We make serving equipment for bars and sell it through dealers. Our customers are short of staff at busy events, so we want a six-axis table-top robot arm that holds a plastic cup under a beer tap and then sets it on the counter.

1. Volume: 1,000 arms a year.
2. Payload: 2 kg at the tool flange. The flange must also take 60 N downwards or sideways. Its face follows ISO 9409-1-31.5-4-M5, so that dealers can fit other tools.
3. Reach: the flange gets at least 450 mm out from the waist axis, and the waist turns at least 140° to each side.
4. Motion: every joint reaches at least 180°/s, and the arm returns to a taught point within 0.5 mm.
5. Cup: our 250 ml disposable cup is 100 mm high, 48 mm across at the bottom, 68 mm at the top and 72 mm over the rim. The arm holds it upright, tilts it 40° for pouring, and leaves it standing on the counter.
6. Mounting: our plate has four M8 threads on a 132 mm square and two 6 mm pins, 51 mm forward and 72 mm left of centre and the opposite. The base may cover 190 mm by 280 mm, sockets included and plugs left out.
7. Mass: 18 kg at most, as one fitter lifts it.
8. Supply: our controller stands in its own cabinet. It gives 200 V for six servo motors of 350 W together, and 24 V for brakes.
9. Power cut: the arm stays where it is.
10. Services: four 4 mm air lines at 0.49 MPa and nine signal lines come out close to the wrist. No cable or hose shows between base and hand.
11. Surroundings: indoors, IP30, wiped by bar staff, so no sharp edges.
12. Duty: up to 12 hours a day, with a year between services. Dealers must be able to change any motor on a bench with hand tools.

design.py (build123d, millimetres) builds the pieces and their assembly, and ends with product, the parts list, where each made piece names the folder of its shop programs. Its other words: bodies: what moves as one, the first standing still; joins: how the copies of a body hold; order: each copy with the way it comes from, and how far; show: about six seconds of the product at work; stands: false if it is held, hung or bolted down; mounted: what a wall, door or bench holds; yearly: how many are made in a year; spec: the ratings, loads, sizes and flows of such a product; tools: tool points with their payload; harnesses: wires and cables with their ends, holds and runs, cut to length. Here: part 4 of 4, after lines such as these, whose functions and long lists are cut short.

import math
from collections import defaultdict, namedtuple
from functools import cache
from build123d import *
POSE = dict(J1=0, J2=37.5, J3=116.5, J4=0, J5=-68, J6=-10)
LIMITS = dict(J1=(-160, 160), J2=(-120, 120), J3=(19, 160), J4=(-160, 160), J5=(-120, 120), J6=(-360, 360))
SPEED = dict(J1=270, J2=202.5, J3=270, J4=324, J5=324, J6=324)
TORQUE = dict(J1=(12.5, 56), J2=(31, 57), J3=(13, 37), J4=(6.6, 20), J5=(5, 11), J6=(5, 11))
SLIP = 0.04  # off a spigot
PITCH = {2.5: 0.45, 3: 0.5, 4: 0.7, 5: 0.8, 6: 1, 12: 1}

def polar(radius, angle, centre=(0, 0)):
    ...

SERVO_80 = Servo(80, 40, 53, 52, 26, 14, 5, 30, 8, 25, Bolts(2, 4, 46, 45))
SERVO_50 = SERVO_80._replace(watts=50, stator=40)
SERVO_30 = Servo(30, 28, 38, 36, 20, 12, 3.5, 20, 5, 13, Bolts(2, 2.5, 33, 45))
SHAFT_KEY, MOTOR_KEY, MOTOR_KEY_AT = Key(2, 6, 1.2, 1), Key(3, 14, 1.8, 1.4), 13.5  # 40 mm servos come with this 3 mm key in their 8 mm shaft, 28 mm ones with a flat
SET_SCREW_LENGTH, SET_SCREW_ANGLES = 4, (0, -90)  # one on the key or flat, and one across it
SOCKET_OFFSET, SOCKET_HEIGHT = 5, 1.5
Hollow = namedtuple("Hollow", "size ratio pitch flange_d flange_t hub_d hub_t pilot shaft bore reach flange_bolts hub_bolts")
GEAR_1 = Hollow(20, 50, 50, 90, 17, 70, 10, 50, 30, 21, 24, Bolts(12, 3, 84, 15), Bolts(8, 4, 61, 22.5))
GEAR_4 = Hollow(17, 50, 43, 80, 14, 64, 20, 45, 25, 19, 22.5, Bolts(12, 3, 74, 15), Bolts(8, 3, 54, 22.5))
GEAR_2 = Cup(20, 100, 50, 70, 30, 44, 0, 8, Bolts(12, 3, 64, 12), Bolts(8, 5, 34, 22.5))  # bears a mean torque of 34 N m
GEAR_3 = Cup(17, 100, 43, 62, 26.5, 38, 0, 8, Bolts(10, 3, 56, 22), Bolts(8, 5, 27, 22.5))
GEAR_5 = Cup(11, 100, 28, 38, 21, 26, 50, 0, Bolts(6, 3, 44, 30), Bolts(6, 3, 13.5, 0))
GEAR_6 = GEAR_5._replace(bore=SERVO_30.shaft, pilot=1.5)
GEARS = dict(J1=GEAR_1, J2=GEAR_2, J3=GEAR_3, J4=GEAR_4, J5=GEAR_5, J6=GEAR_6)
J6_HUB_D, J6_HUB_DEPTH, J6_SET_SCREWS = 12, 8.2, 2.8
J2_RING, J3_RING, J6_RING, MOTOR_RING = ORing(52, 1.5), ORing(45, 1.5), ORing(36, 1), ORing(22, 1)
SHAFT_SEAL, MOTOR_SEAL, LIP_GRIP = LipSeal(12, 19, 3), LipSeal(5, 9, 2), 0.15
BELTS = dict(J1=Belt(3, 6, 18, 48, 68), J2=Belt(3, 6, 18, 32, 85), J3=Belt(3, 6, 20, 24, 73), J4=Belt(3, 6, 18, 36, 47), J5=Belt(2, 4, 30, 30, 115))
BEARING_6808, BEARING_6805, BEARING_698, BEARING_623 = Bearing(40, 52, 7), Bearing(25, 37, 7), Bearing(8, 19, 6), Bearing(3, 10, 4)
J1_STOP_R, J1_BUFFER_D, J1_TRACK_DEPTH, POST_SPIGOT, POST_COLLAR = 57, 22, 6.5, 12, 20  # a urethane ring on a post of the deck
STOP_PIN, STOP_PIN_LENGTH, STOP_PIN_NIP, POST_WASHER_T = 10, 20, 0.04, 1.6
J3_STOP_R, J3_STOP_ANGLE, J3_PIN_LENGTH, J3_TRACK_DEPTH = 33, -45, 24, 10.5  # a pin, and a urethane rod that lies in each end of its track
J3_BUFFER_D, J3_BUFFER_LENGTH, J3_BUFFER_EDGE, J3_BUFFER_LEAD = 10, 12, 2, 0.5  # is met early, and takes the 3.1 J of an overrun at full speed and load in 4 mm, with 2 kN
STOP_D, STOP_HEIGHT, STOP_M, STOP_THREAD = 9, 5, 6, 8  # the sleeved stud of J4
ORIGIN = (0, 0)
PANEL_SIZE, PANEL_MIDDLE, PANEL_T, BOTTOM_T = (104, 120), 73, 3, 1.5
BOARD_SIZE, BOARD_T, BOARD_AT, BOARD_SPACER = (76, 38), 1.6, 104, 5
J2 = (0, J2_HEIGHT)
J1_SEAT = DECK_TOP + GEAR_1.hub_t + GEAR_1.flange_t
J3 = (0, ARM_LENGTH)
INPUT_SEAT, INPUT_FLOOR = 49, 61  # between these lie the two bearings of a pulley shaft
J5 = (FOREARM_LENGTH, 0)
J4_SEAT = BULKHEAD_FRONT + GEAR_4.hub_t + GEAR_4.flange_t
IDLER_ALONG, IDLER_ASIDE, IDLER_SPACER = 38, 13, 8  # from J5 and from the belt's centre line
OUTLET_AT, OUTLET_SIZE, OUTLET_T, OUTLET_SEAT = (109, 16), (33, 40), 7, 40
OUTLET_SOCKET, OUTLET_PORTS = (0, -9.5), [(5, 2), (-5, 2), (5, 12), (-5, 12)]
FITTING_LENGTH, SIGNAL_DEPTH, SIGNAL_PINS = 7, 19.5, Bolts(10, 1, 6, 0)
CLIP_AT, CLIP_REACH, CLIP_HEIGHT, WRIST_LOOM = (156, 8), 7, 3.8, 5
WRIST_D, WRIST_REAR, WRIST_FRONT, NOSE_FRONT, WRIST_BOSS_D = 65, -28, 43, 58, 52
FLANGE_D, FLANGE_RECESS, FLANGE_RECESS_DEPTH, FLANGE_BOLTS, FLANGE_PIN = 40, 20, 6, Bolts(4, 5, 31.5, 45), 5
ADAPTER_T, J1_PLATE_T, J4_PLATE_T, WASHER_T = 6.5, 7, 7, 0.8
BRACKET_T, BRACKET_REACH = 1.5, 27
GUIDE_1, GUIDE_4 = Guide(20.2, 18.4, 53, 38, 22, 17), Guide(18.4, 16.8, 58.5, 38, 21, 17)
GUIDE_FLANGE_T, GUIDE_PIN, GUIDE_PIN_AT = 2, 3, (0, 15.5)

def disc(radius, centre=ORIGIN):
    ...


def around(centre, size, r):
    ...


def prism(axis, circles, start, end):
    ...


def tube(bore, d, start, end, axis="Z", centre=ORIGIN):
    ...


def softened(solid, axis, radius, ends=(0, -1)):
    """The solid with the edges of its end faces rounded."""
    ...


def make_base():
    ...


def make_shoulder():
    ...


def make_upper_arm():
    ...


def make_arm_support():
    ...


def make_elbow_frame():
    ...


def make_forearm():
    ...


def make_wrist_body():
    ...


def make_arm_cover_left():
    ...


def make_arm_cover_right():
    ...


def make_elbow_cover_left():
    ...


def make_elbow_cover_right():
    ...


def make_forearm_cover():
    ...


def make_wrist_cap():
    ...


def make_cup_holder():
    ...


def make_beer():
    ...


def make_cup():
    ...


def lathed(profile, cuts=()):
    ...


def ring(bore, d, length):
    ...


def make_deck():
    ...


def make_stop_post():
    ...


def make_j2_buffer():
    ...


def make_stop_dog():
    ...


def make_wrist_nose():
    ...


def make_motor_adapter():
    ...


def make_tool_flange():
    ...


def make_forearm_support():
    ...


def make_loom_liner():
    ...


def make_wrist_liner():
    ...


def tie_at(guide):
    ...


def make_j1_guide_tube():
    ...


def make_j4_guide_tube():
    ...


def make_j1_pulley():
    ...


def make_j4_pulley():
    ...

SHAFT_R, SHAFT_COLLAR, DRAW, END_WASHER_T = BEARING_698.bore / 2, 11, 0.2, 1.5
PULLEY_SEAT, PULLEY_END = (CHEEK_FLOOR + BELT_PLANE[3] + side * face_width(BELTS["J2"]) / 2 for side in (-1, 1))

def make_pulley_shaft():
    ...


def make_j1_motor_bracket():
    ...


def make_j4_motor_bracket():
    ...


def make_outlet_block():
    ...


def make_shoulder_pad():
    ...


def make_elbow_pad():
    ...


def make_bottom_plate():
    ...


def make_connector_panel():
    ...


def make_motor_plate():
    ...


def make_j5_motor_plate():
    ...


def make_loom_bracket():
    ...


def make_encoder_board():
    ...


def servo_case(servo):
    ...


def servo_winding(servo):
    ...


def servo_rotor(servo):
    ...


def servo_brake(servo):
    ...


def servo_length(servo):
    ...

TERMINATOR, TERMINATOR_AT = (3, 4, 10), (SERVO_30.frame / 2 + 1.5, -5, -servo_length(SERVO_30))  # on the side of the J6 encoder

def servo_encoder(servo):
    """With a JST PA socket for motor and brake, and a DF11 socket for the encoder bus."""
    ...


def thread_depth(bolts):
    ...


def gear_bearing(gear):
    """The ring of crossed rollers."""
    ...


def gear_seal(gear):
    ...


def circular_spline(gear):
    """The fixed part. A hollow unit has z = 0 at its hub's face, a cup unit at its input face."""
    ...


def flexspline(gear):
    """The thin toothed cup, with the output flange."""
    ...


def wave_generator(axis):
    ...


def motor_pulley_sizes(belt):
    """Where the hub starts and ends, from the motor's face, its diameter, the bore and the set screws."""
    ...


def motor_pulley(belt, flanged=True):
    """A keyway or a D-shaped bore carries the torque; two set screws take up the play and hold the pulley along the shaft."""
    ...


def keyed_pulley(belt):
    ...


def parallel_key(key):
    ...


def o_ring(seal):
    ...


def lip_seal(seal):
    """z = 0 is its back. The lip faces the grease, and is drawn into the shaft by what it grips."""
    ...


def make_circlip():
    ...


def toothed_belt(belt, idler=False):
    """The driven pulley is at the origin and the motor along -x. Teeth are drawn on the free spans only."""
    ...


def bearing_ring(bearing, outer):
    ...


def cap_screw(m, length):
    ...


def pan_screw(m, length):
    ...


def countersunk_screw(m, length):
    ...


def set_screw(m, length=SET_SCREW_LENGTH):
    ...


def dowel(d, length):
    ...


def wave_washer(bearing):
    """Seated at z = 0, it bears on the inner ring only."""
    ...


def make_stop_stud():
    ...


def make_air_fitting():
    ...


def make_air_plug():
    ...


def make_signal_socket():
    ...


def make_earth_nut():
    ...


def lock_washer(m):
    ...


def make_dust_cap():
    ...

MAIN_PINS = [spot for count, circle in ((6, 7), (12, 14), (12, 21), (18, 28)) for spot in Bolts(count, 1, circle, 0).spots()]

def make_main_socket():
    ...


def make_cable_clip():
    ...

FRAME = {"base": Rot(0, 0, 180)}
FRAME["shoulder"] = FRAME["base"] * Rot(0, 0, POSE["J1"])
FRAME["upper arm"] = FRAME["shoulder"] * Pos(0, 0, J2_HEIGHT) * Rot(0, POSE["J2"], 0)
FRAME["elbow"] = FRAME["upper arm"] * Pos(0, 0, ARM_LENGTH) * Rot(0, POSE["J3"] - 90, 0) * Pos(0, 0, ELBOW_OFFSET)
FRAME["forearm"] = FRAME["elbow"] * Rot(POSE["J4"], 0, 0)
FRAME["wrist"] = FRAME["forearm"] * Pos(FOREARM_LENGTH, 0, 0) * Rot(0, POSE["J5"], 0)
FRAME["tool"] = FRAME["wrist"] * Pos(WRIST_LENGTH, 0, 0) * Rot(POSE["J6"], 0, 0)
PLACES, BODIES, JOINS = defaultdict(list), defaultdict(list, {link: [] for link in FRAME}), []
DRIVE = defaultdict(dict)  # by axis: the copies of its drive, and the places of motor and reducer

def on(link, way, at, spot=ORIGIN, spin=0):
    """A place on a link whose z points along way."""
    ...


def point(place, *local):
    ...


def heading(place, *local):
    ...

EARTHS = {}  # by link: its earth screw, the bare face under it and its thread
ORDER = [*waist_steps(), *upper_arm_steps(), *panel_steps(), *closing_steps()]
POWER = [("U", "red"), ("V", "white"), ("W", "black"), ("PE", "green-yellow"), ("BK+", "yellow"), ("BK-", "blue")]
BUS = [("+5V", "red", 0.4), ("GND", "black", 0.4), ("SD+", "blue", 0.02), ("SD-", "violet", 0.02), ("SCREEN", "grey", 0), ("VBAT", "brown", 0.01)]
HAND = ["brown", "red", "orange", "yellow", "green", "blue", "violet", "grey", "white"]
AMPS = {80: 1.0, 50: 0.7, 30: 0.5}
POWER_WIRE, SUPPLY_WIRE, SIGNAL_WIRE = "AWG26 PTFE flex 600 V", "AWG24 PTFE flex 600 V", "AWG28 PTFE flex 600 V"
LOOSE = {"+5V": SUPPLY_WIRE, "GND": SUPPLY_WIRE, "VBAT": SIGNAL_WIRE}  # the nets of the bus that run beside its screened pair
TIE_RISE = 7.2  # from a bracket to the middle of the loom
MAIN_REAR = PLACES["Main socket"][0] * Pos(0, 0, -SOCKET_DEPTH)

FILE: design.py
# The main socket has the low voltages in its upper half and the phases in its lower, 7 apart at least, with a row of earth pins and two empty ones between.
MAIN_ORDER = sorted(MAIN_PINS, key=lambda spot: (round(spot[1], 3), spot[0]))  # from the top down
BUS_PINS, SCREEN_PINS, BRAKE_PINS, EARTH_PINS, PHASE_PINS = MAIN_ORDER[:7], MAIN_ORDER[7:8], MAIN_ORDER[8:20], MAIN_ORDER[20:28], MAIN_ORDER[30:]


def main_pins(axis):
    k = list(POSE).index(axis)
    return [*PHASE_PINS[3 * k:3 * k + 3], EARTH_PINS[k], *BRAKE_PINS[2 * k:2 * k + 2]]


def servo_plug(axis, encoder=False):
    place, servo = DRIVE[axis]["motor"], DRIVE[axis]["servo"]
    return {"on": DRIVE[axis]["encoder"], "by": "DF11 2x6" if encoder else "JST PA 6", "out": heading(place, 0, 0, -1), "row": heading(place, 1, 0, 0),
            "at": point(place, 0, -SOCKET_OFFSET if encoder else SOCKET_OFFSET, -servo_length(servo) - SOCKET_HEIGHT), "keyed": f"marker sleeve {axis}"}


def soldered(copy, place, spots):
    middle = [sum(c) / len(spots) for c in zip(*spots)]
    return {"on": copy, "by": "solder", "at": point(place, *middle, 0), "out": heading(place, 0, 0, -1), "pins": {str(k + 1): point(place, *spot, 0) for k, spot in enumerate(spots)}}


def air_ends(name, number):
    fittings = range(4 * number - 3, 4 * number + 1)
    return {f"{name} air {k + 1}": {"on": f"Air fitting-{n}", "by": "fitting", "at": point(PLACES["Air fitting"][n - 1], 0, 0, FITTING_LENGTH), "out": heading(PLACES["Air fitting"][n - 1])} for k, n in enumerate(fittings)}


def signal_end(number):
    return soldered(f"Signal socket-{number}", PLACES["Signal socket"][number - 1] * Pos(0, 0, -SIGNAL_DEPTH), SIGNAL_PINS.spots())


def inline(name, loom_side):
    tail, kind, link, at, out, row = INLINE[name]
    return {"body": link, "by": kind, "at": point(FRAME[link], *at), "out": heading(FRAME[link], *(c if loom_side else -c for c in out)), "row": heading(FRAME[link], *row),
            "mates": f"{tail if loom_side else 'Loom'}.{name}"}


def tied(number, link, along, behind=False):
    return {"tie": f"Loom bracket-{number}", "at": point(PLACES["Loom bracket"][number - 1], BRACKET_REACH, 0, -TIE_RISE if behind else BRACKET_T + TIE_RISE), "along": heading(FRAME[link], *along)}


def led(link, *points):
    return [point(FRAME[link], *p) for p in points]


def power_wires(axis, sources, targets):
    amps = AMPS[DRIVE[axis]["servo"].watts]
    return [["PE" if net == "PE" else f"{axis} {net}", source, target, f"{POWER_WIRE} {colour}", load]
            for (net, colour), source, target, load in zip(POWER, sources, targets, (amps, amps, amps, 0, 0.25, 0.25))]


def pins(end, first=1, count=6):
    return [f"{end}.{first + k}" for k in range(count)]


def inline_pins(axis):
    k = MOVING.index(axis)
    return pins("motor power", 4 * k + 1, 4) + pins("brakes", 2 * k + 1, 2)


def bus_cable(source, first, target):
    """The leg that crosses J5 is the thinner."""
    size, d = (0.05, 1.6) if target == "J6 jacket" else (0.08, 2)
    return {"kind": f"2x{size} screened twisted pair FEP robot cable", "d": d, "from": source, "to": target,
            "cores": [[net, str(first + k), str(1 + k), colour, amps] for k, (net, colour, amps) in enumerate(BUS) if net not in LOOSE]}


def supply_wires(source, first, target, nets=BUS):
    plug = target.replace("jacket", "encoder")
    return [[net, f"{source}.{first + k}", f"{plug}.{1 + k}", f"{LOOSE[net]} {colour}", amps] for k, (net, colour, amps) in enumerate(nets) if net in LOOSE]


def hand_cable(lines):
    return {"kind": "5x0.05 screened robot cable", "d": 2.6, "from": "panel signals", "to": "hand signals",
            "cores": [*[[f"HAND{k}", str(k), str(k), HAND[k - 1], 0.3] for k in lines], ["SCREEN", "10", "10", "black", 0]]}


def jacket_end(link, at, along):
    """Where room is short, the jacket ends a little before the plug."""
    return {"by": "strip", "body": link, "at": point(FRAME[link], *at), "along": heading(FRAME[link], *along)}


def bare_cores(axis):
    return [[net, f"{axis} jacket.{k}", f"{axis} encoder.{k}", f"AWG30 PTFE flex {colour}", amps] for k, (net, colour, amps) in enumerate(BUS, 1) if net not in LOOSE]


def hand_wires(source, target):
    return [[f"HAND{k}", f"{source}.{k}", f"{target}.{k}", f"{SIGNAL_WIRE} {colour}", 0.3] for k, colour in enumerate(HAND, 1)]


def earth_wire(source, target):
    return ["PE", source, target, "AWG20 PTFE flex green-yellow"]


def earth_ring(link, *out):
    copy, face, m = EARTHS[link]
    return {f"{link} earth": {"on": copy, "by": f"ring M{m}", "at": point(face, 0, 0, 0), "out": heading(FRAME[link], *out), "row": heading(face), "after": copy}}


def after(step, entries):
    """Ends or holds that are plugged or tied at a later step."""
    return {name: {**entry, "after": step} for name, entry in entries.items()}


# Plug pairs part the loom from everything that is soldered, so that it can be drawn out of the J1 and J4 belts with its plugs on.
INLINE = {"motor power": ("Power tail", "Micro-Fit 2x11", "base", (-62, -30, 82), (1, 0, 0), (0, 0, 1)),
          "brakes": ("Power tail", "Micro-Fit 2x6", "base", (-62, -30, 48), (1, 0, 0), (0, 0, 1)),
          "panel signals": ("Panel tail", "Micro-Fit 2x5", "base", (-62, -42, 48), (1, 0, 0), (0, 0, 1)),
          "hand signals": ("Hand tail", "PicoBlade 10", "forearm", (146, -46, 22), (-1, 0, 0), (0, 0, 1))}
MOVING = list(POSE)[1:]
BUS_LEGS = [("board", 1, "J2 encoder"), *[(f"{source} encoder", 7, f"{target} encoder") for source, target in zip(MOVING, MOVING[1:-1])], ("J5 encoder", 7, "J6 jacket")]
BOND_ENDS = ["motor power.21", *(f"{link} earth.1" for link in EARTHS if link != "base")]
LOOM = {
    "name": "Loom", "after": "J1 guide tube-1",
    "ends": {**after("@panel", {**{name: inline(name, True) for name in INLINE}, "board": {"board": "Encoder board-1", "ref": "J2"}}), **air_ends("panel", 1), **air_ends("hand", 2),
             **earth_ring("shoulder", 1, 0, -0.3), **earth_ring("upper arm", -1, 0, 0), **earth_ring("elbow", 0, 0, 1), **earth_ring("forearm", -1, 0, 0), **earth_ring("wrist", 0, 1, 0.3),
             **after("J5 belt-1", {f"{axis} {role}": servo_plug(axis, role == "encoder") for axis in MOVING for role in ("motor", "encoder")}),
             "J6 jacket": jacket_end("wrist", (-37, -16.6, 0), (-1, 0, 0)),
             "terminator": {"on": "Bus terminator-1", "by": "lead", "at": point(PLACES["Bus terminator"][0], 0, 0, 0), "out": heading(FRAME["wrist"], -1, 0, 0), "row": heading(FRAME["wrist"]), "pitch": 1.5, "after": "Bus terminator-1"}},
    "holds": {
        "base": tied(1, "base", (1, 0, 0), behind=True),
        "shoulder": {"tie": "J1 guide tube-1", "at": point(PLACES["J1 guide tube"][0], 2.5, 0, tie_at(GUIDE_1)), "along": heading(FRAME["shoulder"])},
        **after("Loom bracket-3", {
            "arm": tied(3, "upper arm", (0, 0, 1)),
            "elbow": tied(2, "elbow", (0, 0, 1)),
            "forearm": {"tie": "J4 guide tube-1", "at": point(PLACES["J4 guide tube"][0], 2, 0, tie_at(GUIDE_4)), "along": heading(FRAME["forearm"], 1, 0, 0)},
            "cheek": {"by": "Cable clip-1", "at": point(PLACES["Cable clip"][0], CLIP_REACH, 0, CLIP_HEIGHT), "along": heading(FRAME["forearm"], 1, 0, 0)},
            "wrist": {"tie": DRIVE["J6"]["encoder"], "at": point(FRAME["wrist"], -31, -16.6, 0), "along": heading(FRAME["wrist"], -1, 0, 0)}}),
    },
    "runs": [
        ["motor power", 95, *led("base", (-38, -32, 70), (-42, -35, 36)), "base"],
        ["brakes", 55, "base"], ["panel signals", 53, "base"],
        {"cover": "ties", "via": ["board", 220, *led("base", (-100, -24, 112), (-82, -20, 100), (-92, -36, 60), (-78, -40, 30), (-45, -37, 26)), "base"]},
        *[[f"panel air {k}", 220, *led("base", (-100, 26 + 2 * k, 52), (-84, 18, 62), (-98, 0, 40), (-92, -26, 22), (-62, -33, 22)), "base"] for k in (1, 2, 3, 4)],
        ["base", 372, *led("base", (25, -35, 26), (55, -5, 32), (38, 30, 42), (8, 20, 60), (0, 2, 90), (0, 0, 125), (1, 0, 170)), "shoulder"],
        ["shoulder", 250, *led("shoulder", (2, 0, 216), (0, -3, 239), (-3, -15, 260), (-7, -33, 275)), *led("upper arm", (-12, -54, 0), (-17, -71, 15), (-15, -76, 38), (-2, -73, 70)), "arm"],
        ["shoulder", 115, *led("shoulder", (14, 0, 220), (24, -3, 250), (24, -4, 272)), "shoulder earth"],
        ["arm", 100, *led("upper arm", (16, -68, 128), (26, -70, 110), (20, -66, 88)), "J2 motor"],
        ["arm", 125, *led("upper arm", (-10, -69, 132), (-26, -70, 110), (-14, -68, 86)), "J2 encoder"],
        ["arm", 130, *led("upper arm", (-10, -69, 88), (-26, -70, 108), (-14, -68, 132)), "J3 encoder"],
        ["arm", 46, "J3 motor"], ["arm", 32, "upper arm earth"],
        ["arm", 180, *led("upper arm", (4, -71, 152), (1, -71, 176), (-3, -65, 198), (-6, -48, 215)), *led("elbow", (-13, -29, -60), (-14, -17, -41)), "elbow"],
        ["elbow", 362, *led("elbow", (-15, -20, -3), (-24, -30, 15), (-43, -39, 24), (-66, -39, 23), (-83, -26, 18), (-86, -3, 15), (-76, 17, 18), (-54, 25, 20), (-30, 19, 20), (-8, 7, 18), (14, -1, 9), (38, 0, 1)), "forearm"],
        ["elbow", 125, *led("elbow", (-26, -8, -2), (-55, -1, -2), (-74, 4, -1), (-84, 12, -10), (-86, 23, -10)), "J4 motor"],
        ["elbow", 124, *led("elbow", (-28, -10, -4), (-55, -5, -3), (-73, 0, -3), (-84, 11, -11), (-86, 20, -15)), "J4 encoder"],
        ["elbow", 75, *led("elbow", (-25, -13, -4), (-48, -9, 0)), "elbow earth"],
        ["forearm", 78, *led("forearm", (120, -12, 10), (126, -38, 20)), "hand signals"],
        *[["forearm", 150, *led("forearm", (126, 2, 2), (139, -14, 8), (131, -31, 14), (114, -30, 16), (107 + u / 2, -14, 16), (108 + u, 5, 14), (109 + u, 14 + v, 24)), f"hand air {k}"]
          for k, (u, v) in enumerate(OUTLET_PORTS, 1)],
        ["forearm", 90, *led("forearm", (121, -12, 9), (123, -38, 12), (125, -49, 0)), "J5 encoder"],
        ["forearm", 95, *led("forearm", (116, -12, 5), (112, -40, 0), (118, -48, -18)), "J5 motor"],
        ["forearm", 105, *led("forearm", (122, -12, 5), (138, -40, 2), (150, -44, -18)), "forearm earth"],
        ["forearm", 76, *led("forearm", (122, -10, 6), (132, -34, 6)), "cheek"],
        ["cheek", 114, *led("forearm", (178, -46, 0), (200, -47, 0), (211, -35, 0)), *led("wrist", (-3, -21, 0)), "wrist"],
        ["wrist", 33, *led("wrist", (-42, -15, 3), (-46, -8, 5)), "J6 motor"], ["wrist", 6, "J6 jacket"], ["J6 jacket", 27, *led("wrist", (-44, -14, -2), (-46.5, -8, -5)), "J6 encoder"],
        ["wrist", 52, *led("wrist", (-41, -14, 8), (-39, -3, 20)), "wrist earth"], ["J6 encoder", 28, "terminator"],
    ],
    "wires": [
        *[wire for axis in MOVING for wire in power_wires(axis, inline_pins(axis), pins(f"{axis} motor"))],
        *map(earth_wire, BOND_ENDS, BOND_ENDS[1:]),
        *[wire for leg in BUS_LEGS for wire in supply_wires(*leg)],
        *bare_cores("J6"),
        ["SD+", "J6 encoder.9", "terminator.1", f"{SIGNAL_WIRE} blue", 0.02], ["SD-", "J6 encoder.10", "terminator.2", f"{SIGNAL_WIRE} violet", 0.02],
    ],
    "cables": [
        *[bus_cable(*leg) for leg in BUS_LEGS],
        hand_cable(range(1, 6)), hand_cable(range(6, 10)),
        *[{"kind": "PU hose 4x2.5", "d": 4, "from": f"panel air {k}", "to": f"hand air {k}"} for k in (1, 2, 3, 4)],
    ],
}
# The tails and leads are soldered to their sockets on the bench.
HARNESSES = [
    LOOM,
    {"name": "Power tail", "after": "Earth nut-1",
     "ends": {"main": soldered("Main socket-1", MAIN_REAR, [*(pin for axis in MOVING for pin in main_pins(axis)), EARTH_PINS[6]]), **after("@panel", {name: inline(name, False) for name in ("motor power", "brakes")})},
     "runs": [["main", 115, *led("base", (-104, -8, 72), (-96, -18, 92)), "motor power"], ["main", 115, *led("base", (-106, -8, 48), (-94, -16, 36)), "brakes"]],
     "wires": [*[wire for k, axis in enumerate(MOVING) for wire in power_wires(axis, pins("main", 6 * k + 1), inline_pins(axis))], earth_wire("main.31", BOND_ENDS[0])]},
    {"name": "Panel tail", "after": "Earth nut-1",
     "ends": {"socket": signal_end(1), "main": soldered("Main socket-1", MAIN_REAR, SCREEN_PINS), **after("@panel", {"panel signals": inline("panel signals", False)})},
     "runs": [["socket", 160, *led("base", (-108, 26, 76), (-104, -10, 78), (-98, -42, 58)), "panel signals"], ["main", 100, *led("base", (-104, -30, 80), (-104, -42, 52)), "panel signals"]],
     "wires": [*hand_wires("socket", "panel signals"), ["SCREEN", "main.1", "panel signals.10", f"{POWER_WIRE} black"]]},
    {"name": "Hand tail", "after": "Signal socket-2", "ends": {"socket": signal_end(2), **after("@hand outlet", {"hand signals": inline("hand signals", False)})},
     "runs": [["socket", 135, *led("forearm", (112, 0, 17), (132, -24, 24), (144, -44, 31), (168, -47, 28)), "hand signals"]],
     "wires": [*hand_wires("socket", "hand signals"), ["SCREEN", "socket.10", "hand signals.10", f"{SIGNAL_WIRE} black"]]},
    {"name": "J1 motor lead", "after": "Earth nut-1", "ends": {"main": soldered("Main socket-1", MAIN_REAR, main_pins("J1")), **after("@panel", {"J1 motor": servo_plug("J1")})},
     "runs": [["main", 170, *led("base", (-100, -8, 70), (-86, 18, 60), (-88, 18, 26), (-70, 5, 11)), "J1 motor"]], "wires": power_wires("J1", pins("main"), pins("J1 motor"))},
    {"name": "J1 encoder lead", "after": "@panel",
     "ends": {"board": {"board": "Encoder board-1", "ref": "J3"}, "J1 jacket": jacket_end("base", (-80, 4, 20), (1, -0.7, -1)), "J1 encoder": servo_plug("J1", encoder=True)},
     "runs": [["board", 145, *led("base", (-98, 34, 98), (-86, 36, 76), (-92, 22, 42)), "J1 jacket"], ["J1 jacket", 40, *led("base", (-62, -4, 11)), "J1 encoder"]],
     "cables": [bus_cable("board", 1, "J1 jacket")], "wires": [*supply_wires("board", 1, "J1 jacket"), *bare_cores("J1")]},
    {"name": "Board lead", "after": "Earth nut-1", "ends": {"main": soldered("Main socket-1", MAIN_REAR, BUS_PINS), "board": {"board": "Encoder board-1", "ref": "J1"}},
     "runs": [["main", 66, "board"]], "cables": [bus_cable("main", 1, "board")],
     "wires": [*supply_wires("main", 1, "board", BUS[:5]), ["SENSE+>+5V", "main.6", "board.6", f"{SIGNAL_WIRE} orange", 0], ["SENSE->GND", "main.7", "board.7", f"{SIGNAL_WIRE} white", 0]]},
    {"name": "Earth lead", "after": "Earth nut-1",
     "ends": {"main": soldered("Main socket-1", MAIN_REAR, EARTH_PINS[7:]),
              "earth": {"on": "Earth stud-1", "by": "ring M4", "at": point(PLACES["Earth stud"][0], 0, 0, PANEL_T), "out": heading(FRAME["base"], 0, 1, 0), "row": heading(PLACES["Earth stud"][0])},
              **after("@panel", earth_ring("base", 0, -1, 0))},
     "runs": [["main", 80, "earth"], ["earth", 180, *led("base", (-122, 4, 28), (-104, -22, 16), (-82, -18, 15), (-84, 4, 14), (-108, -4, 14), (-104, 14, 15)), "base earth"]],
     "wires": [["PE", source, target, "0.75 mm2 green-yellow"] for source, target in (("main.1", "earth.1"), ("earth.1", "base earth.1"))]},
]


# ======== Parts list

WHITE, GLOSS, GREY = "#f1f1ec paint", "#f1f1ec plastic", "#80858a anodised"
MADE = {
    "Base": ("aluminium A356", WHITE),
    "Deck": ("aluminium 6061-T6", "aluminium"),
    "Bottom plate": ("steel DC01", "zinc steel"),
    "Connector panel": ("steel DC01", "zinc steel"),
    "Encoder board": ("FR4", "green plastic"),
    "Shoulder": ("aluminium A356", WHITE),
    "Shoulder pad": ("aluminium 6061-T6", GREY),
    "Upper arm": ("aluminium A356", WHITE),
    "Arm support": ("aluminium A356", WHITE),
    "Arm cover left": ("ABS", GLOSS),
    "Arm cover right": ("ABS", GLOSS),
    "Elbow frame": ("aluminium A356", WHITE),
    "Elbow cover left": ("ABS", GLOSS),
    "Elbow cover right": ("ABS", GLOSS),
    "Elbow pad": ("aluminium 6061-T6", GREY),
    "Forearm": ("aluminium A356", WHITE),
    "Forearm support": ("aluminium 6061-T6", "aluminium"),
    "Forearm cover": ("ABS", GLOSS),
    "Outlet block": ("aluminium 6061-T6", "#c9cbc8 anodised"),
    "Wrist body": ("aluminium A356", WHITE),
    "Wrist cap": ("ABS", GLOSS),
    "Wrist nose": ("aluminium 6061-T6", "#18181a anodised"),
    "Motor adapter": ("aluminium 6061-T6", "aluminium"),
    "Tool flange": ("steel C45", "blackened steel"),
    "Cup holder": ("PBT-GF30", "black plastic"),
    "Motor plate": ("mild steel S235", "zinc steel"),
    "J4 motor bracket": ("aluminium 6061-T6", "aluminium"),
    "J5 motor plate": ("steel DC01", "zinc steel"),
    "Loom bracket": ("steel DC01", "zinc steel"),
    "J1 pulley": ("aluminium 6061-T6", "aluminium"),
    "J4 pulley": ("aluminium 6061-T6", "aluminium"),
    "Pulley shaft": ("steel C45", "blackened steel"),
    "J1 guide tube": ("acetal (POM)", "white plastic"),
    "J4 guide tube": ("acetal (POM)", "white plastic"),
    "Loom liner": ("acetal (POM)", "white plastic"),
    "Wrist liner": ("acetal (POM)", "white plastic"),
    "Stop post": ("alloy steel 42CrMo4", "blackened steel"),
    "Stop dog": ("steel C45", "blackened steel"),
    "J2 buffer": ("PA6", "white plastic"),
    "J1 motor bracket": ("aluminium 6061-T6", "aluminium"),
}
# Socket screws are class 12.9. All but the earth and cover screws go in with threadlocker, as do set screws and stop studs.
SOCKET_SCREWS = [(2.5, 6), (2.5, 8), (2.5, 16), (3, 6), (3, 8), (3, 12), (3, 14), (3, 20), (3, 25), (4, 10), (4, 12), (4, 16), (4, 40), (5, 8), (5, 14), (5, 16), (5, 20), (6, 8)]
SERVO_GRAMS = {SERVO_80: 560, SERVO_50: 460, SERVO_30: 210}
GEAR_GRAMS = dict(J1=1140, J2=650, J3=460, J4=800, J5=170, J6=160)  # both estimated from units of these sizes


def thread(male, d, start, end, spot=ORIGIN):
    return {"male": male, "d": d, "pitch": PITCH[d], "from": [*spot, start], "to": [*spot, end]}


def tapped(bolts, face, inward):
    return [thread(False, bolts.m, face, face + inward * thread_depth(bolts), spot) for spot in bolts.spots()]


def bought(name, material, finish, grams, **more):
    return {"bought": name, "material": material, "finish": finish, "grams": round(grams, 1), **more}

def parts_list():
    pieces = {name: {"folder": name.lower().replace(" ", "_"), "material": material, "finish": finish} for name, (material, finish) in MADE.items()}
    for servo, grams in SERVO_GRAMS.items():
        name = f"AC servo motor 200 V {servo.watts} W, {servo.frame} mm frame, with {'oil seal' if servo is SERVO_30 else 'keyway'}, 24 V brake and 17-bit absolute encoder"
        for part, material, finish, share in (("case", "aluminium", "aluminium", 0.2), ("winding", "copper", "copper", 0.33), ("rotor", "steel", "steel", 0.17),
                                              ("brake", "steel", "blackened steel", 0.25), ("encoder", "PBT-GF30", "black plastic", 0.05)):
            pieces[f"Servo {servo.watts} W {part}"] = bought(name, material, finish, grams * share)
    pieces["Servo 30 W oil seal"] = bought(pieces["Servo 30 W case"]["bought"], "rubber NBR", "black rubber", 0.1)
    for axis, gear in GEARS.items():
        hollow, grams = isinstance(gear, Hollow), GEAR_GRAMS[axis]
        name = f"strain wave reducer size {gear.size}, {gear.ratio}:1, with crossed roller bearing, output seal and {'sealed hollow shaft' if hollow else 'open input hub' if gear.bore else 'sealed input shaft'}"
        case_threads = tapped(gear.hub_bolts, 0, 1) if hollow else [] if gear.flange_d else tapped(gear.case_bolts, 0, 1)
        pieces[f"{axis} circular spline"] = bought(name, "steel", "steel", grams * (0.41 if hollow else 0.56), threads=case_threads)
        pieces[f"{axis} flexspline"] = bought(name, "steel", "blackened steel", grams * (0.39 if hollow else 0.24), threads=[] if hollow else tapped(gear.out_bolts, gear.length, -1))
        pieces[f"{axis} wave generator"] = bought(name, "steel", "steel", grams * 0.18, threads=radial_threads(2.5, J6_HUB_D, gear.bore, J6_SET_SCREWS) if axis == "J6" else [])
        pieces[f"{axis} roller bearing"] = bought(name, "bearing steel 100Cr6", "chrome", grams * 0.017)
        pieces[f"{axis} oil seal"] = bought(name, "rubber NBR", "black rubber", grams * 0.003)
    for axis, belt in BELTS.items():
        pieces[f"{axis} belt"] = bought(f"toothed belt {belt.pitch}GT, {belt.pitch * belt.teeth} x {belt.width}", "rubber CR", "black rubber", belt.pitch)
        bore = "bore 8 H7 with keyway" if belt.pitch == 3 else "D-bore 5"
        pieces[f"Pulley {belt.small} teeth"] = bought(f"flanged timing pulley {belt.pitch}GT, {belt.small} teeth, {bore}", "aluminium", "aluminium", 4 * belt.pitch - 3, threads=pulley_threads(belt))
    for part, share in (("outer", 0.64), ("inner", 0.36)):
        pieces[f"Bearing 6808 {part} ring"] = bought("sealed ball bearing 6808, 40 x 52 x 7", "bearing steel 100Cr6", "steel", 33 * share)
        pieces.update({f"Bearing {size} {part} ring": {"bought": f"BEARING {size}"} for size in (6805, 623)})
        pieces[f"Bearing 698 {part} ring"] = bought("shielded ball bearing 698 ZZ, greased for life, 8 x 19 x 6", "bearing steel 100Cr6", "steel", 7.2 * share)
    return {
        **pieces,
        **{f"Screw M{m}x{length}": {"bought": f"ISO4762 M{m}x{length}"} for m, length in SOCKET_SCREWS},
        "Cover screw M3x8": {"bought": "ISO7045 M3x8"},
        "Idler screw": {"bought": "ISO7045 M3x16"},
        "Idler spacer": bought("spacer sleeve 3.2 x 5 x 8", "steel", "zinc steel", 0.7),
        "Countersunk screw M4x10": {"bought": "ISO10642 M4x10"},
        "Set screw M2.5x4": {"bought": "ISO4026 M2.5x4"},
        "Set screw M3x4": {"bought": "ISO4026 M3x4"},
        "Inspection plug": {"bought": "ISO4026 M6x6", "finish": "blackened steel"},
        "Earth screw": {"bought": "ISO4762 M4x6"},
        "Wrist earth screw": {"bought": "ISO4762 M3x6"},
        "Earth stud": {"bought": "STUD M4x10"},
        "Earth nut": {"bought": "ISO4032 M4"},
        "Washer M4": {"bought": "ISO7089 M4"},
        **{f"O-ring {bore}x{cord}": {"bought": f"ORING {bore}x{cord}", "material": "rubber NBR"} for bore, cord in (J2_RING, J3_RING, J6_RING, MOTOR_RING)},
        "Shaft seal": bought("radial shaft seal 12 x 19 x 3", "rubber NBR", "black rubber", 1.3),
        "Lock washer M3": bought("serrated lock washer DIN 6798 A 3.2", "spring steel", "zinc steel", 0.1),
        "Lock washer M4": bought("serrated lock washer DIN 6798 A 4.3", "spring steel", "zinc steel", 0.2),
        "Dowel 3x8": {"bought": "ISO2338 3x8"},
        "Dowel 4x12": {"bought": "ISO2338 4x12"},
        "Dowel 5x12": {"bought": "ISO2338 5x12"},
        "Board spacer": {"bought": "STANDOFF M3x8"},
        **{f"{axis} pulley": bought(f"plain timing pulley 3GT, {BELTS[axis].large} teeth, bore 8 H7 with keyway", "aluminium", "aluminium", grams) for axis, grams in (("J2", 11), ("J3", 6))},
        "J5 pulley": bought("timing pulley 2GT without flanges, 30 teeth, D-bore 5", "aluminium", "aluminium", 4.5, threads=pulley_threads(BELTS["J5"])),
        "Shaft key": bought("parallel key DIN 6885 A 2 x 2 x 6", "steel", "steel", 0.2),
        "Motor key": bought("parallel key DIN 6885 A 3 x 3 x 14", "steel", "steel", 0.9),
        "End washer": bought("shaft end washer 3.2 x 12 x 1.5", "steel", "blackened steel", 1.2),
        "Pulley spacer": bought("spacer ring 8 x 11 x 2.5", "steel", "steel", 0.9),
        "Circlip 19": bought("circlip DIN 472 19 x 1", "spring steel", "blackened steel", 0.8, flexible=True),
        "Post washer": bought("large washer ISO 7093 6.4 x 18 x 1.6", "steel", "zinc steel", 2.8),
        "Stop pin": bought("hardened dowel pin ISO 8734 10 x 20", "bearing steel 100Cr6", "steel", 12),
        "J3 stop pin": bought("hardened dowel pin ISO 8734 10 x 24", "bearing steel 100Cr6", "steel", 15),
        "J1 buffer": bought("urethane spring 22 x 10 x 6.5, 95 Shore A", "TPU", "#c8862a plastic", 2.4),
        "J3 buffer": bought("urethane buffer 10 x 12, 95 Shore A", "TPU", "#c8862a plastic", 1.1),
        "Bus terminator": bought("potted resistor 120 ohm 0.25 W with two leads", "epoxy", "black plastic", 0.3),
        **{f"Wave washer {bore}": bought(f"wave spring washer for a {bore} mm shaft", "spring steel", "blackened steel", bore / 80, flexible=True) for bore in (25, 40)},
        "Stop stud": bought("stop stud M6, class 12.9, with urethane sleeve 9 x 5", "steel", "#c8862a plastic", 3, threads=[thread(True, STOP_M, 0, -STOP_THREAD)]),
        "Air fitting": bought("barb fitting M5 with gasket, for 4 mm hose, 1 MPa", "brass", "brass", 1.5, threads=[thread(True, 5, 0, -3)]),
        "Air plug": bought("blanking plug M5 with gasket, 1 MPa", "steel", "blackened steel", 1, threads=[thread(True, 5, 0, -3)]),
        "Signal socket": bought("push-pull panel socket size 1B, M12 x 1, 10 solder pins, 30 V 1.5 A", "brass", "nickel", 12, threads=[thread(True, 12, 0, -OUTLET_T)]),
        "Dust cap": bought("push-in dust cap for size 1B socket", "TPE", "#b3261e plastic", 1),
        "Main socket": bought("round flange socket, 48 solder pins, 250 V 5 A", "aluminium", "nickel", 85),
        "Cable clip": bought("nylon P-clip for 5 mm cable", "PA6", "black plastic", 0.3),
        "Cup": bought("disposable cup 250 ml", "PP", "clear", 5, prop=True),
        "Beer": bought("draught beer", "water", "#d08a14 plastic", 100, prop=True),
    }


def pulley_threads(belt):
    start, end, hub, bore, m = motor_pulley_sizes(belt)
    return radial_threads(m, hub, bore, (start + end) / 2)


def radial_threads(m, hub, bore, z):
    return [{"male": False, "d": m, "pitch": PITCH[m], "from": [*polar(hub / 2, angle), z], "to": [*polar(bore / 2, angle), z]} for angle in SET_SCREW_ANGLES]


# ======== Motion

AXIS_PLACES = dict(J1=on("base", "+Z", J1_SEAT - 8), J2=on("shoulder", "+Y", 0, J2), J3=on("upper arm", "+Y", 0, J3), J4=on("elbow", "+X", J4_SEAT - 8), J5=on("forearm", "+Y", 0, J5), J6=on("wrist", "+X", NOSE_FRONT - 7))


def hinge(name, fixed, moving, place, **more):
    return {"name": name, "type": "hinge", "on": fixed, "moves": moving, "at": point(place, 0, 0, 0), "axis": heading(place), **more}


def motion():
    joints, couples, drives, links = [], [], [], list(FRAME)
    for (axis, place), fixed, moving in zip(AXIS_PLACES.items(), links, links[1:]):
        drive, along = DRIVE[axis], {"axis": heading(place)}
        joints.append(hinge(axis, fixed, moving, place, range=[limit - POSE[axis] for limit in LIMITS[axis]]))
        joints.append(hinge(f"{axis} input", drive["link"], f"{axis} input", drive["gear"]) | along)
        # The flexspline turns against the wave generator; at J2 it is the flexspline that stands still.
        couples.append({"follows": f"{axis} input", "drive": axis, "ratio": GEARS[axis].ratio * (-1 if drive["link"] == fixed else 1), "between": [drive["wave generator"], drive["flexspline"]], "unit": True})
        if axis in BELTS:
            joints.append(hinge(f"{axis} rotor", drive["link"], f"{axis} rotor", drive["motor"]) | along)
            couples.append({"follows": f"{axis} rotor", "drive": f"{axis} input", "between": [drive["motor pulley"], drive["pulley"]], "belt": drive["belt"]})
        drives.append({"joint": axis, "by": [drive["case"], drive["rotor"]], "rated": TORQUE[axis][0], "peak": TORQUE[axis][1], "speed": SPEED[axis], "brake": True})
    joints.append(hinge("J5 idler", "forearm", "J5 idler", PLACES["Bearing 623 outer ring"][0]))
    return {"joints": joints, "couples": couples, "drives": drives}


def carry(seconds, waist, shoulder, elbow, aside=0, tilt=0):
    """A move of the show. The wrist keeps the fork level, turned aside by so many degrees, and tilts the cup about the stem."""
    dip, yaw = math.radians(shoulder + elbow - 90), math.radians(aside)
    x, y, z = math.cos(yaw) * math.cos(dip), math.sin(yaw), math.cos(yaw) * math.sin(dip)
    roll, bend = math.atan2(-y, z), -math.acos(x)
    level_turn = math.atan2(-math.sin(roll) * math.cos(dip), math.cos(bend) * math.cos(roll) * math.cos(dip) - math.sin(bend) * math.sin(dip))
    angles = dict(J1=waist, J2=shoulder, J3=elbow, J4=math.degrees(roll), J5=math.degrees(bend), J6=math.degrees(level_turn) + tilt)
    return {"move": {axis: round(angle - POSE[axis], 1) for axis, angle in angles.items()}, "seconds": seconds}


SHOW = [
    carry(0.8, 0, 35, 116, tilt=-40),  # tilt the cup under the tap
    carry(1.0, 0, 42, 120),  # right it as the beer rises
    carry(0.8, 25, 10, 140, aside=35),  # draw back
    carry(1.2, 95, 62, 85),
    carry(1.6, -70, -5, 125, aside=-30),  # swing to the cup dispenser
    {"move": dict.fromkeys(POSE, 0), "seconds": 1.0},
]


def copies(name, piece):
    return [place * piece for place in PLACES[name]]


if __name__ == "__main__":
    assembly = Compound(children=[
        *copies("Base", make_base()),  # Base
        *copies("Deck", make_deck()),  # Deck
        *copies("Bottom plate", make_bottom_plate()),  # Bottom plate
        *copies("Connector panel", make_connector_panel()),  # Connector panel
        *copies("Encoder board", make_encoder_board()),  # Encoder board
        *copies("Shoulder", make_shoulder()),  # Shoulder
        *copies("Shoulder pad", make_shoulder_pad()),  # Shoulder pad
        *copies("Upper arm", make_upper_arm()),  # Upper arm
        *copies("Arm support", make_arm_support()),  # Arm support
        *copies("Arm cover left", make_arm_cover_left()),  # Arm cover left
        *copies("Arm cover right", make_arm_cover_right()),  # Arm cover right
        *copies("Elbow frame", make_elbow_frame()),  # Elbow frame
        *copies("Elbow cover left", make_elbow_cover_left()),  # Elbow cover left
        *copies("Elbow cover right", make_elbow_cover_right()),  # Elbow cover right
        *copies("Elbow pad", make_elbow_pad()),  # Elbow pad
        *copies("Forearm", make_forearm()),  # Forearm
        *copies("Forearm support", make_forearm_support()),  # Forearm support
        *copies("Forearm cover", make_forearm_cover()),  # Forearm cover
        *copies("Outlet block", make_outlet_block()),  # Outlet block
        *copies("Wrist body", make_wrist_body()),  # Wrist body
        *copies("Wrist cap", make_wrist_cap()),  # Wrist cap
        *copies("Wrist nose", make_wrist_nose()),  # Wrist nose
        *copies("Motor adapter", make_motor_adapter()),  # Motor adapter
        *copies("Tool flange", make_tool_flange()),  # Tool flange
        *copies("Cup holder", make_cup_holder()),  # Cup holder
        *copies("Motor plate", make_motor_plate()),  # Motor plate
        *copies("J1 motor bracket", make_j1_motor_bracket()),  # J1 motor bracket
        *copies("J4 motor bracket", make_j4_motor_bracket()),  # J4 motor bracket
        *copies("J5 motor plate", make_j5_motor_plate()),  # J5 motor plate
        *copies("Loom bracket", make_loom_bracket()),  # Loom bracket
        *copies("J1 pulley", make_j1_pulley()),  # J1 pulley
        *copies("J4 pulley", make_j4_pulley()),  # J4 pulley
        *copies("Pulley shaft", make_pulley_shaft()),  # Pulley shaft
        *copies("J1 guide tube", make_j1_guide_tube()),  # J1 guide tube
        *copies("J4 guide tube", make_j4_guide_tube()),  # J4 guide tube
        *copies("Loom liner", make_loom_liner()),  # Loom liner
        *copies("Wrist liner", make_wrist_liner()),  # Wrist liner
        *copies("Stop post", make_stop_post()),  # Stop post
        *copies("Stop dog", make_stop_dog()),  # Stop dog
        *copies("Servo 80 W case", servo_case(SERVO_80)),  # Servo 80 W case
        *copies("Servo 80 W winding", servo_winding(SERVO_80)),  # Servo 80 W winding
        *copies("Servo 80 W rotor", servo_rotor(SERVO_80)),  # Servo 80 W rotor
        *copies("Servo 80 W brake", servo_brake(SERVO_80)),  # Servo 80 W brake
        *copies("Servo 80 W encoder", servo_encoder(SERVO_80)),  # Servo 80 W encoder
        *copies("Servo 50 W case", servo_case(SERVO_50)),  # Servo 50 W case
        *copies("Servo 50 W winding", servo_winding(SERVO_50)),  # Servo 50 W winding
        *copies("Servo 50 W rotor", servo_rotor(SERVO_50)),  # Servo 50 W rotor
        *copies("Servo 50 W brake", servo_brake(SERVO_50)),  # Servo 50 W brake
        *copies("Servo 50 W encoder", servo_encoder(SERVO_50)),  # Servo 50 W encoder
        *copies("Servo 30 W case", servo_case(SERVO_30)),  # Servo 30 W case
        *copies("Servo 30 W winding", servo_winding(SERVO_30)),  # Servo 30 W winding
        *copies("Servo 30 W rotor", servo_rotor(SERVO_30)),  # Servo 30 W rotor
        *copies("Servo 30 W brake", servo_brake(SERVO_30)),  # Servo 30 W brake
        *copies("Servo 30 W encoder", servo_encoder(SERVO_30)),  # Servo 30 W encoder
        *copies("Servo 30 W oil seal", lip_seal(MOTOR_SEAL)),  # Servo 30 W oil seal
        *copies("J1 circular spline", circular_spline(GEAR_1)),  # J1 circular spline
        *copies("J1 flexspline", flexspline(GEAR_1)),  # J1 flexspline
        *copies("J1 wave generator", wave_generator("J1")),  # J1 wave generator
        *copies("J1 roller bearing", gear_bearing(GEAR_1)),  # J1 roller bearing
        *copies("J1 oil seal", gear_seal(GEAR_1)),  # J1 oil seal
        *copies("J2 circular spline", circular_spline(GEAR_2)),  # J2 circular spline
        *copies("J2 flexspline", flexspline(GEAR_2)),  # J2 flexspline
        *copies("J2 wave generator", wave_generator("J2")),  # J2 wave generator
        *copies("J2 roller bearing", gear_bearing(GEAR_2)),  # J2 roller bearing
        *copies("J2 oil seal", gear_seal(GEAR_2)),  # J2 oil seal
        *copies("J3 circular spline", circular_spline(GEAR_3)),  # J3 circular spline
        *copies("J3 flexspline", flexspline(GEAR_3)),  # J3 flexspline
        *copies("J3 wave generator", wave_generator("J3")),  # J3 wave generator
        *copies("J3 roller bearing", gear_bearing(GEAR_3)),  # J3 roller bearing
        *copies("J3 oil seal", gear_seal(GEAR_3)),  # J3 oil seal
        *copies("J4 circular spline", circular_spline(GEAR_4)),  # J4 circular spline
        *copies("J4 flexspline", flexspline(GEAR_4)),  # J4 flexspline
        *copies("J4 wave generator", wave_generator("J4")),  # J4 wave generator
        *copies("J4 roller bearing", gear_bearing(GEAR_4)),  # J4 roller bearing
        *copies("J4 oil seal", gear_seal(GEAR_4)),  # J4 oil seal
        *copies("J5 circular spline", circular_spline(GEAR_5)),  # J5 circular spline
        *copies("J5 flexspline", flexspline(GEAR_5)),  # J5 flexspline
        *copies("J5 wave generator", wave_generator("J5")),  # J5 wave generator
        *copies("J5 roller bearing", gear_bearing(GEAR_5)),  # J5 roller bearing
        *copies("J5 oil seal", gear_seal(GEAR_5)),  # J5 oil seal
        *copies("J6 circular spline", circular_spline(GEAR_6)),  # J6 circular spline
        *copies("J6 flexspline", flexspline(GEAR_6)),  # J6 flexspline
        *copies("J6 wave generator", wave_generator("J6")),  # J6 wave generator
        *copies("J6 roller bearing", gear_bearing(GEAR_6)),  # J6 roller bearing
        *copies("J6 oil seal", gear_seal(GEAR_6)),  # J6 oil seal
        *copies("J1 belt", toothed_belt(BELTS["J1"])),  # J1 belt
        *copies("J2 belt", toothed_belt(BELTS["J2"])),  # J2 belt
        *copies("J3 belt", toothed_belt(BELTS["J3"])),  # J3 belt
        *copies("J4 belt", toothed_belt(BELTS["J4"])),  # J4 belt
        *copies("J5 belt", toothed_belt(BELTS["J5"], idler=True)),  # J5 belt
        *copies("Pulley 18 teeth", motor_pulley(BELTS["J2"])),  # Pulley 18 teeth
        *copies("Pulley 20 teeth", motor_pulley(BELTS["J3"])),  # Pulley 20 teeth
        *copies("Pulley 30 teeth", motor_pulley(BELTS["J5"])),  # Pulley 30 teeth
        *copies("J2 pulley", keyed_pulley(BELTS["J2"])),  # J2 pulley
        *copies("J3 pulley", keyed_pulley(BELTS["J3"])),  # J3 pulley
        *copies("J5 pulley", motor_pulley(BELTS["J5"], flanged=False)),  # J5 pulley
        *copies("Shaft key", parallel_key(SHAFT_KEY)),  # Shaft key
        *copies("Motor key", parallel_key(MOTOR_KEY)),  # Motor key
        *copies("End washer", tube(3.2, 12, 0, END_WASHER_T)),  # End washer
        *copies("Pulley spacer", tube(2 * SHAFT_R + SLIP, SHAFT_COLLAR, 0, PULLEY_SEAT - INPUT_FLOOR)),  # Pulley spacer
        *copies("Circlip 19", make_circlip()),  # Circlip 19
        *copies("Shaft seal", lip_seal(SHAFT_SEAL)),  # Shaft seal
        *copies("O-ring 52x1.5", o_ring(J2_RING)),  # O-ring 52x1.5
        *copies("O-ring 45x1.5", o_ring(J3_RING)),  # O-ring 45x1.5
        *copies("O-ring 36x1", o_ring(J6_RING)),  # O-ring 36x1
        *copies("O-ring 22x1", o_ring(MOTOR_RING)),  # O-ring 22x1
        *copies("Bearing 6808 outer ring", bearing_ring(BEARING_6808, outer=True)),  # Bearing 6808 outer ring
        *copies("Bearing 6808 inner ring", bearing_ring(BEARING_6808, outer=False)),  # Bearing 6808 inner ring
        *copies("Bearing 6805 outer ring", bearing_ring(BEARING_6805, outer=True)),  # Bearing 6805 outer ring
        *copies("Bearing 6805 inner ring", bearing_ring(BEARING_6805, outer=False)),  # Bearing 6805 inner ring
        *copies("Bearing 698 outer ring", bearing_ring(BEARING_698, outer=True)),  # Bearing 698 outer ring
        *copies("Bearing 698 inner ring", bearing_ring(BEARING_698, outer=False)),  # Bearing 698 inner ring
        *copies("Bearing 623 outer ring", bearing_ring(BEARING_623, outer=True)),  # Bearing 623 outer ring
        *copies("Bearing 623 inner ring", bearing_ring(BEARING_623, outer=False)),  # Bearing 623 inner ring
        *copies("Wave washer 40", wave_washer(BEARING_6808)),  # Wave washer 40
        *copies("Wave washer 25", wave_washer(BEARING_6805)),  # Wave washer 25
        *copies("Idler spacer", tube(3.2, 5, 0, IDLER_SPACER)),  # Idler spacer
        *copies("Idler screw", pan_screw(3, 16)),  # Idler screw
        *copies("Screw M2.5x6", cap_screw(2.5, 6)),  # Screw M2.5x6
        *copies("Screw M2.5x8", cap_screw(2.5, 8)),  # Screw M2.5x8
        *copies("Screw M2.5x16", cap_screw(2.5, 16)),  # Screw M2.5x16
        *copies("Screw M3x6", cap_screw(3, 6)),  # Screw M3x6
        *copies("Screw M3x8", cap_screw(3, 8)),  # Screw M3x8
        *copies("Screw M3x12", cap_screw(3, 12)),  # Screw M3x12
        *copies("Screw M3x14", cap_screw(3, 14)),  # Screw M3x14
        *copies("Screw M3x20", cap_screw(3, 20)),  # Screw M3x20
        *copies("Screw M3x25", cap_screw(3, 25)),  # Screw M3x25
        *copies("Screw M4x10", cap_screw(4, 10)),  # Screw M4x10
        *copies("Screw M4x12", cap_screw(4, 12)),  # Screw M4x12
        *copies("Screw M4x16", cap_screw(4, 16)),  # Screw M4x16
        *copies("Screw M4x40", cap_screw(4, 40)),  # Screw M4x40
        *copies("Screw M5x8", cap_screw(5, 8)),  # Screw M5x8
        *copies("Screw M5x20", cap_screw(5, 20)),  # Screw M5x20
        *copies("Screw M5x14", cap_screw(5, 14)),  # Screw M5x14
        *copies("Screw M5x16", cap_screw(5, 16)),  # Screw M5x16
        *copies("Screw M6x8", cap_screw(6, 8)),  # Screw M6x8
        *copies("Cover screw M3x8", pan_screw(3, 8)),  # Cover screw M3x8
        *copies("Countersunk screw M4x10", countersunk_screw(4, 10)),  # Countersunk screw M4x10
        *copies("Set screw M2.5x4", set_screw(2.5)),  # Set screw M2.5x4
        *copies("Set screw M3x4", set_screw(3)),  # Set screw M3x4
        *copies("Inspection plug", set_screw(6, 6)),  # Inspection plug
        *copies("Earth screw", cap_screw(4, 6)),  # Earth screw
        *copies("Wrist earth screw", cap_screw(3, 6)),  # Wrist earth screw
        *copies("Earth stud", dowel(4, 10)),  # Earth stud
        *copies("Earth nut", make_earth_nut()),  # Earth nut
        *copies("Lock washer M3", lock_washer(3)),  # Lock washer M3
        *copies("Lock washer M4", lock_washer(4)),  # Lock washer M4
        *copies("Dowel 3x8", dowel(GUIDE_PIN, 8)),  # Dowel 3x8
        *copies("Dowel 4x12", dowel(4, 12)),  # Dowel 4x12
        *copies("Dowel 5x12", dowel(FLANGE_PIN, 12)),  # Dowel 5x12
        *copies("Board spacer", tube(3, 4.2, 0, PANEL_T + BOARD_SPACER)),  # Board spacer
        *copies("Washer M4", tube(4.3, 9, 0, WASHER_T)),  # Washer M4
        *copies("Post washer", tube(6.4, 18, 0, POST_WASHER_T)),  # Post washer
        *copies("Stop pin", dowel(STOP_PIN, STOP_PIN_LENGTH)),  # Stop pin
        *copies("J3 stop pin", dowel(STOP_PIN, J3_PIN_LENGTH)),  # J3 stop pin
        *copies("J1 buffer", lathed(ring(STOP_PIN - 0.2, J1_BUFFER_D, J1_TRACK_DEPTH))),  # J1 buffer
        *copies("J2 buffer", make_j2_buffer()),  # J2 buffer
        *copies("J3 buffer", softened(prism("Y", disc(J3_BUFFER_D / 2), -J3_BUFFER_LENGTH / 2, J3_BUFFER_LENGTH / 2), "Y", J3_BUFFER_EDGE)),  # J3 buffer
        *copies("Bus terminator", prism("Z", around(ORIGIN, TERMINATOR, 0.3), 0, TERMINATOR[2])),  # Bus terminator
        *copies("Stop stud", make_stop_stud()),  # Stop stud
        *copies("Air fitting", make_air_fitting()),  # Air fitting
        *copies("Air plug", make_air_plug()),  # Air plug
        *copies("Signal socket", make_signal_socket()),  # Signal socket
        *copies("Dust cap", make_dust_cap()),  # Dust cap
        *copies("Main socket", make_main_socket()),  # Main socket
        *copies("Cable clip", make_cable_clip()),  # Cable clip
        *copies("Cup", make_cup()),  # Cup
        *copies("Beer", make_beer()),  # Beer
    ])

product = {
    "name": "Six-axis beer-serving arm",
    "yearly": 1000,
    "pieces": parts_list(),
    "bodies": dict(BODIES),
    "joins": JOINS,
    **motion(),
    "tools": [{"on": "Tool flange-1", "at": point(FRAME["tool"], 0, 0, 0), "payload_kg": 2}],
    "harnesses": HARNESSES,
    "order": ORDER,
    "show": SHOW,
    "stands": False,
    "mounted": ["Base-1"],
    "spec": {"grams": 15100, "volts": 200, "watts": 350, "ip": 30,
             "loads": [{"on": "Tool flange-1", "newtons": 60, "way": way, "at": point(FRAME["tool"], 0, 0, 0)} for way in ([0, 0, -1], [0, 1, 0])]},  # the payload at 3 g
}
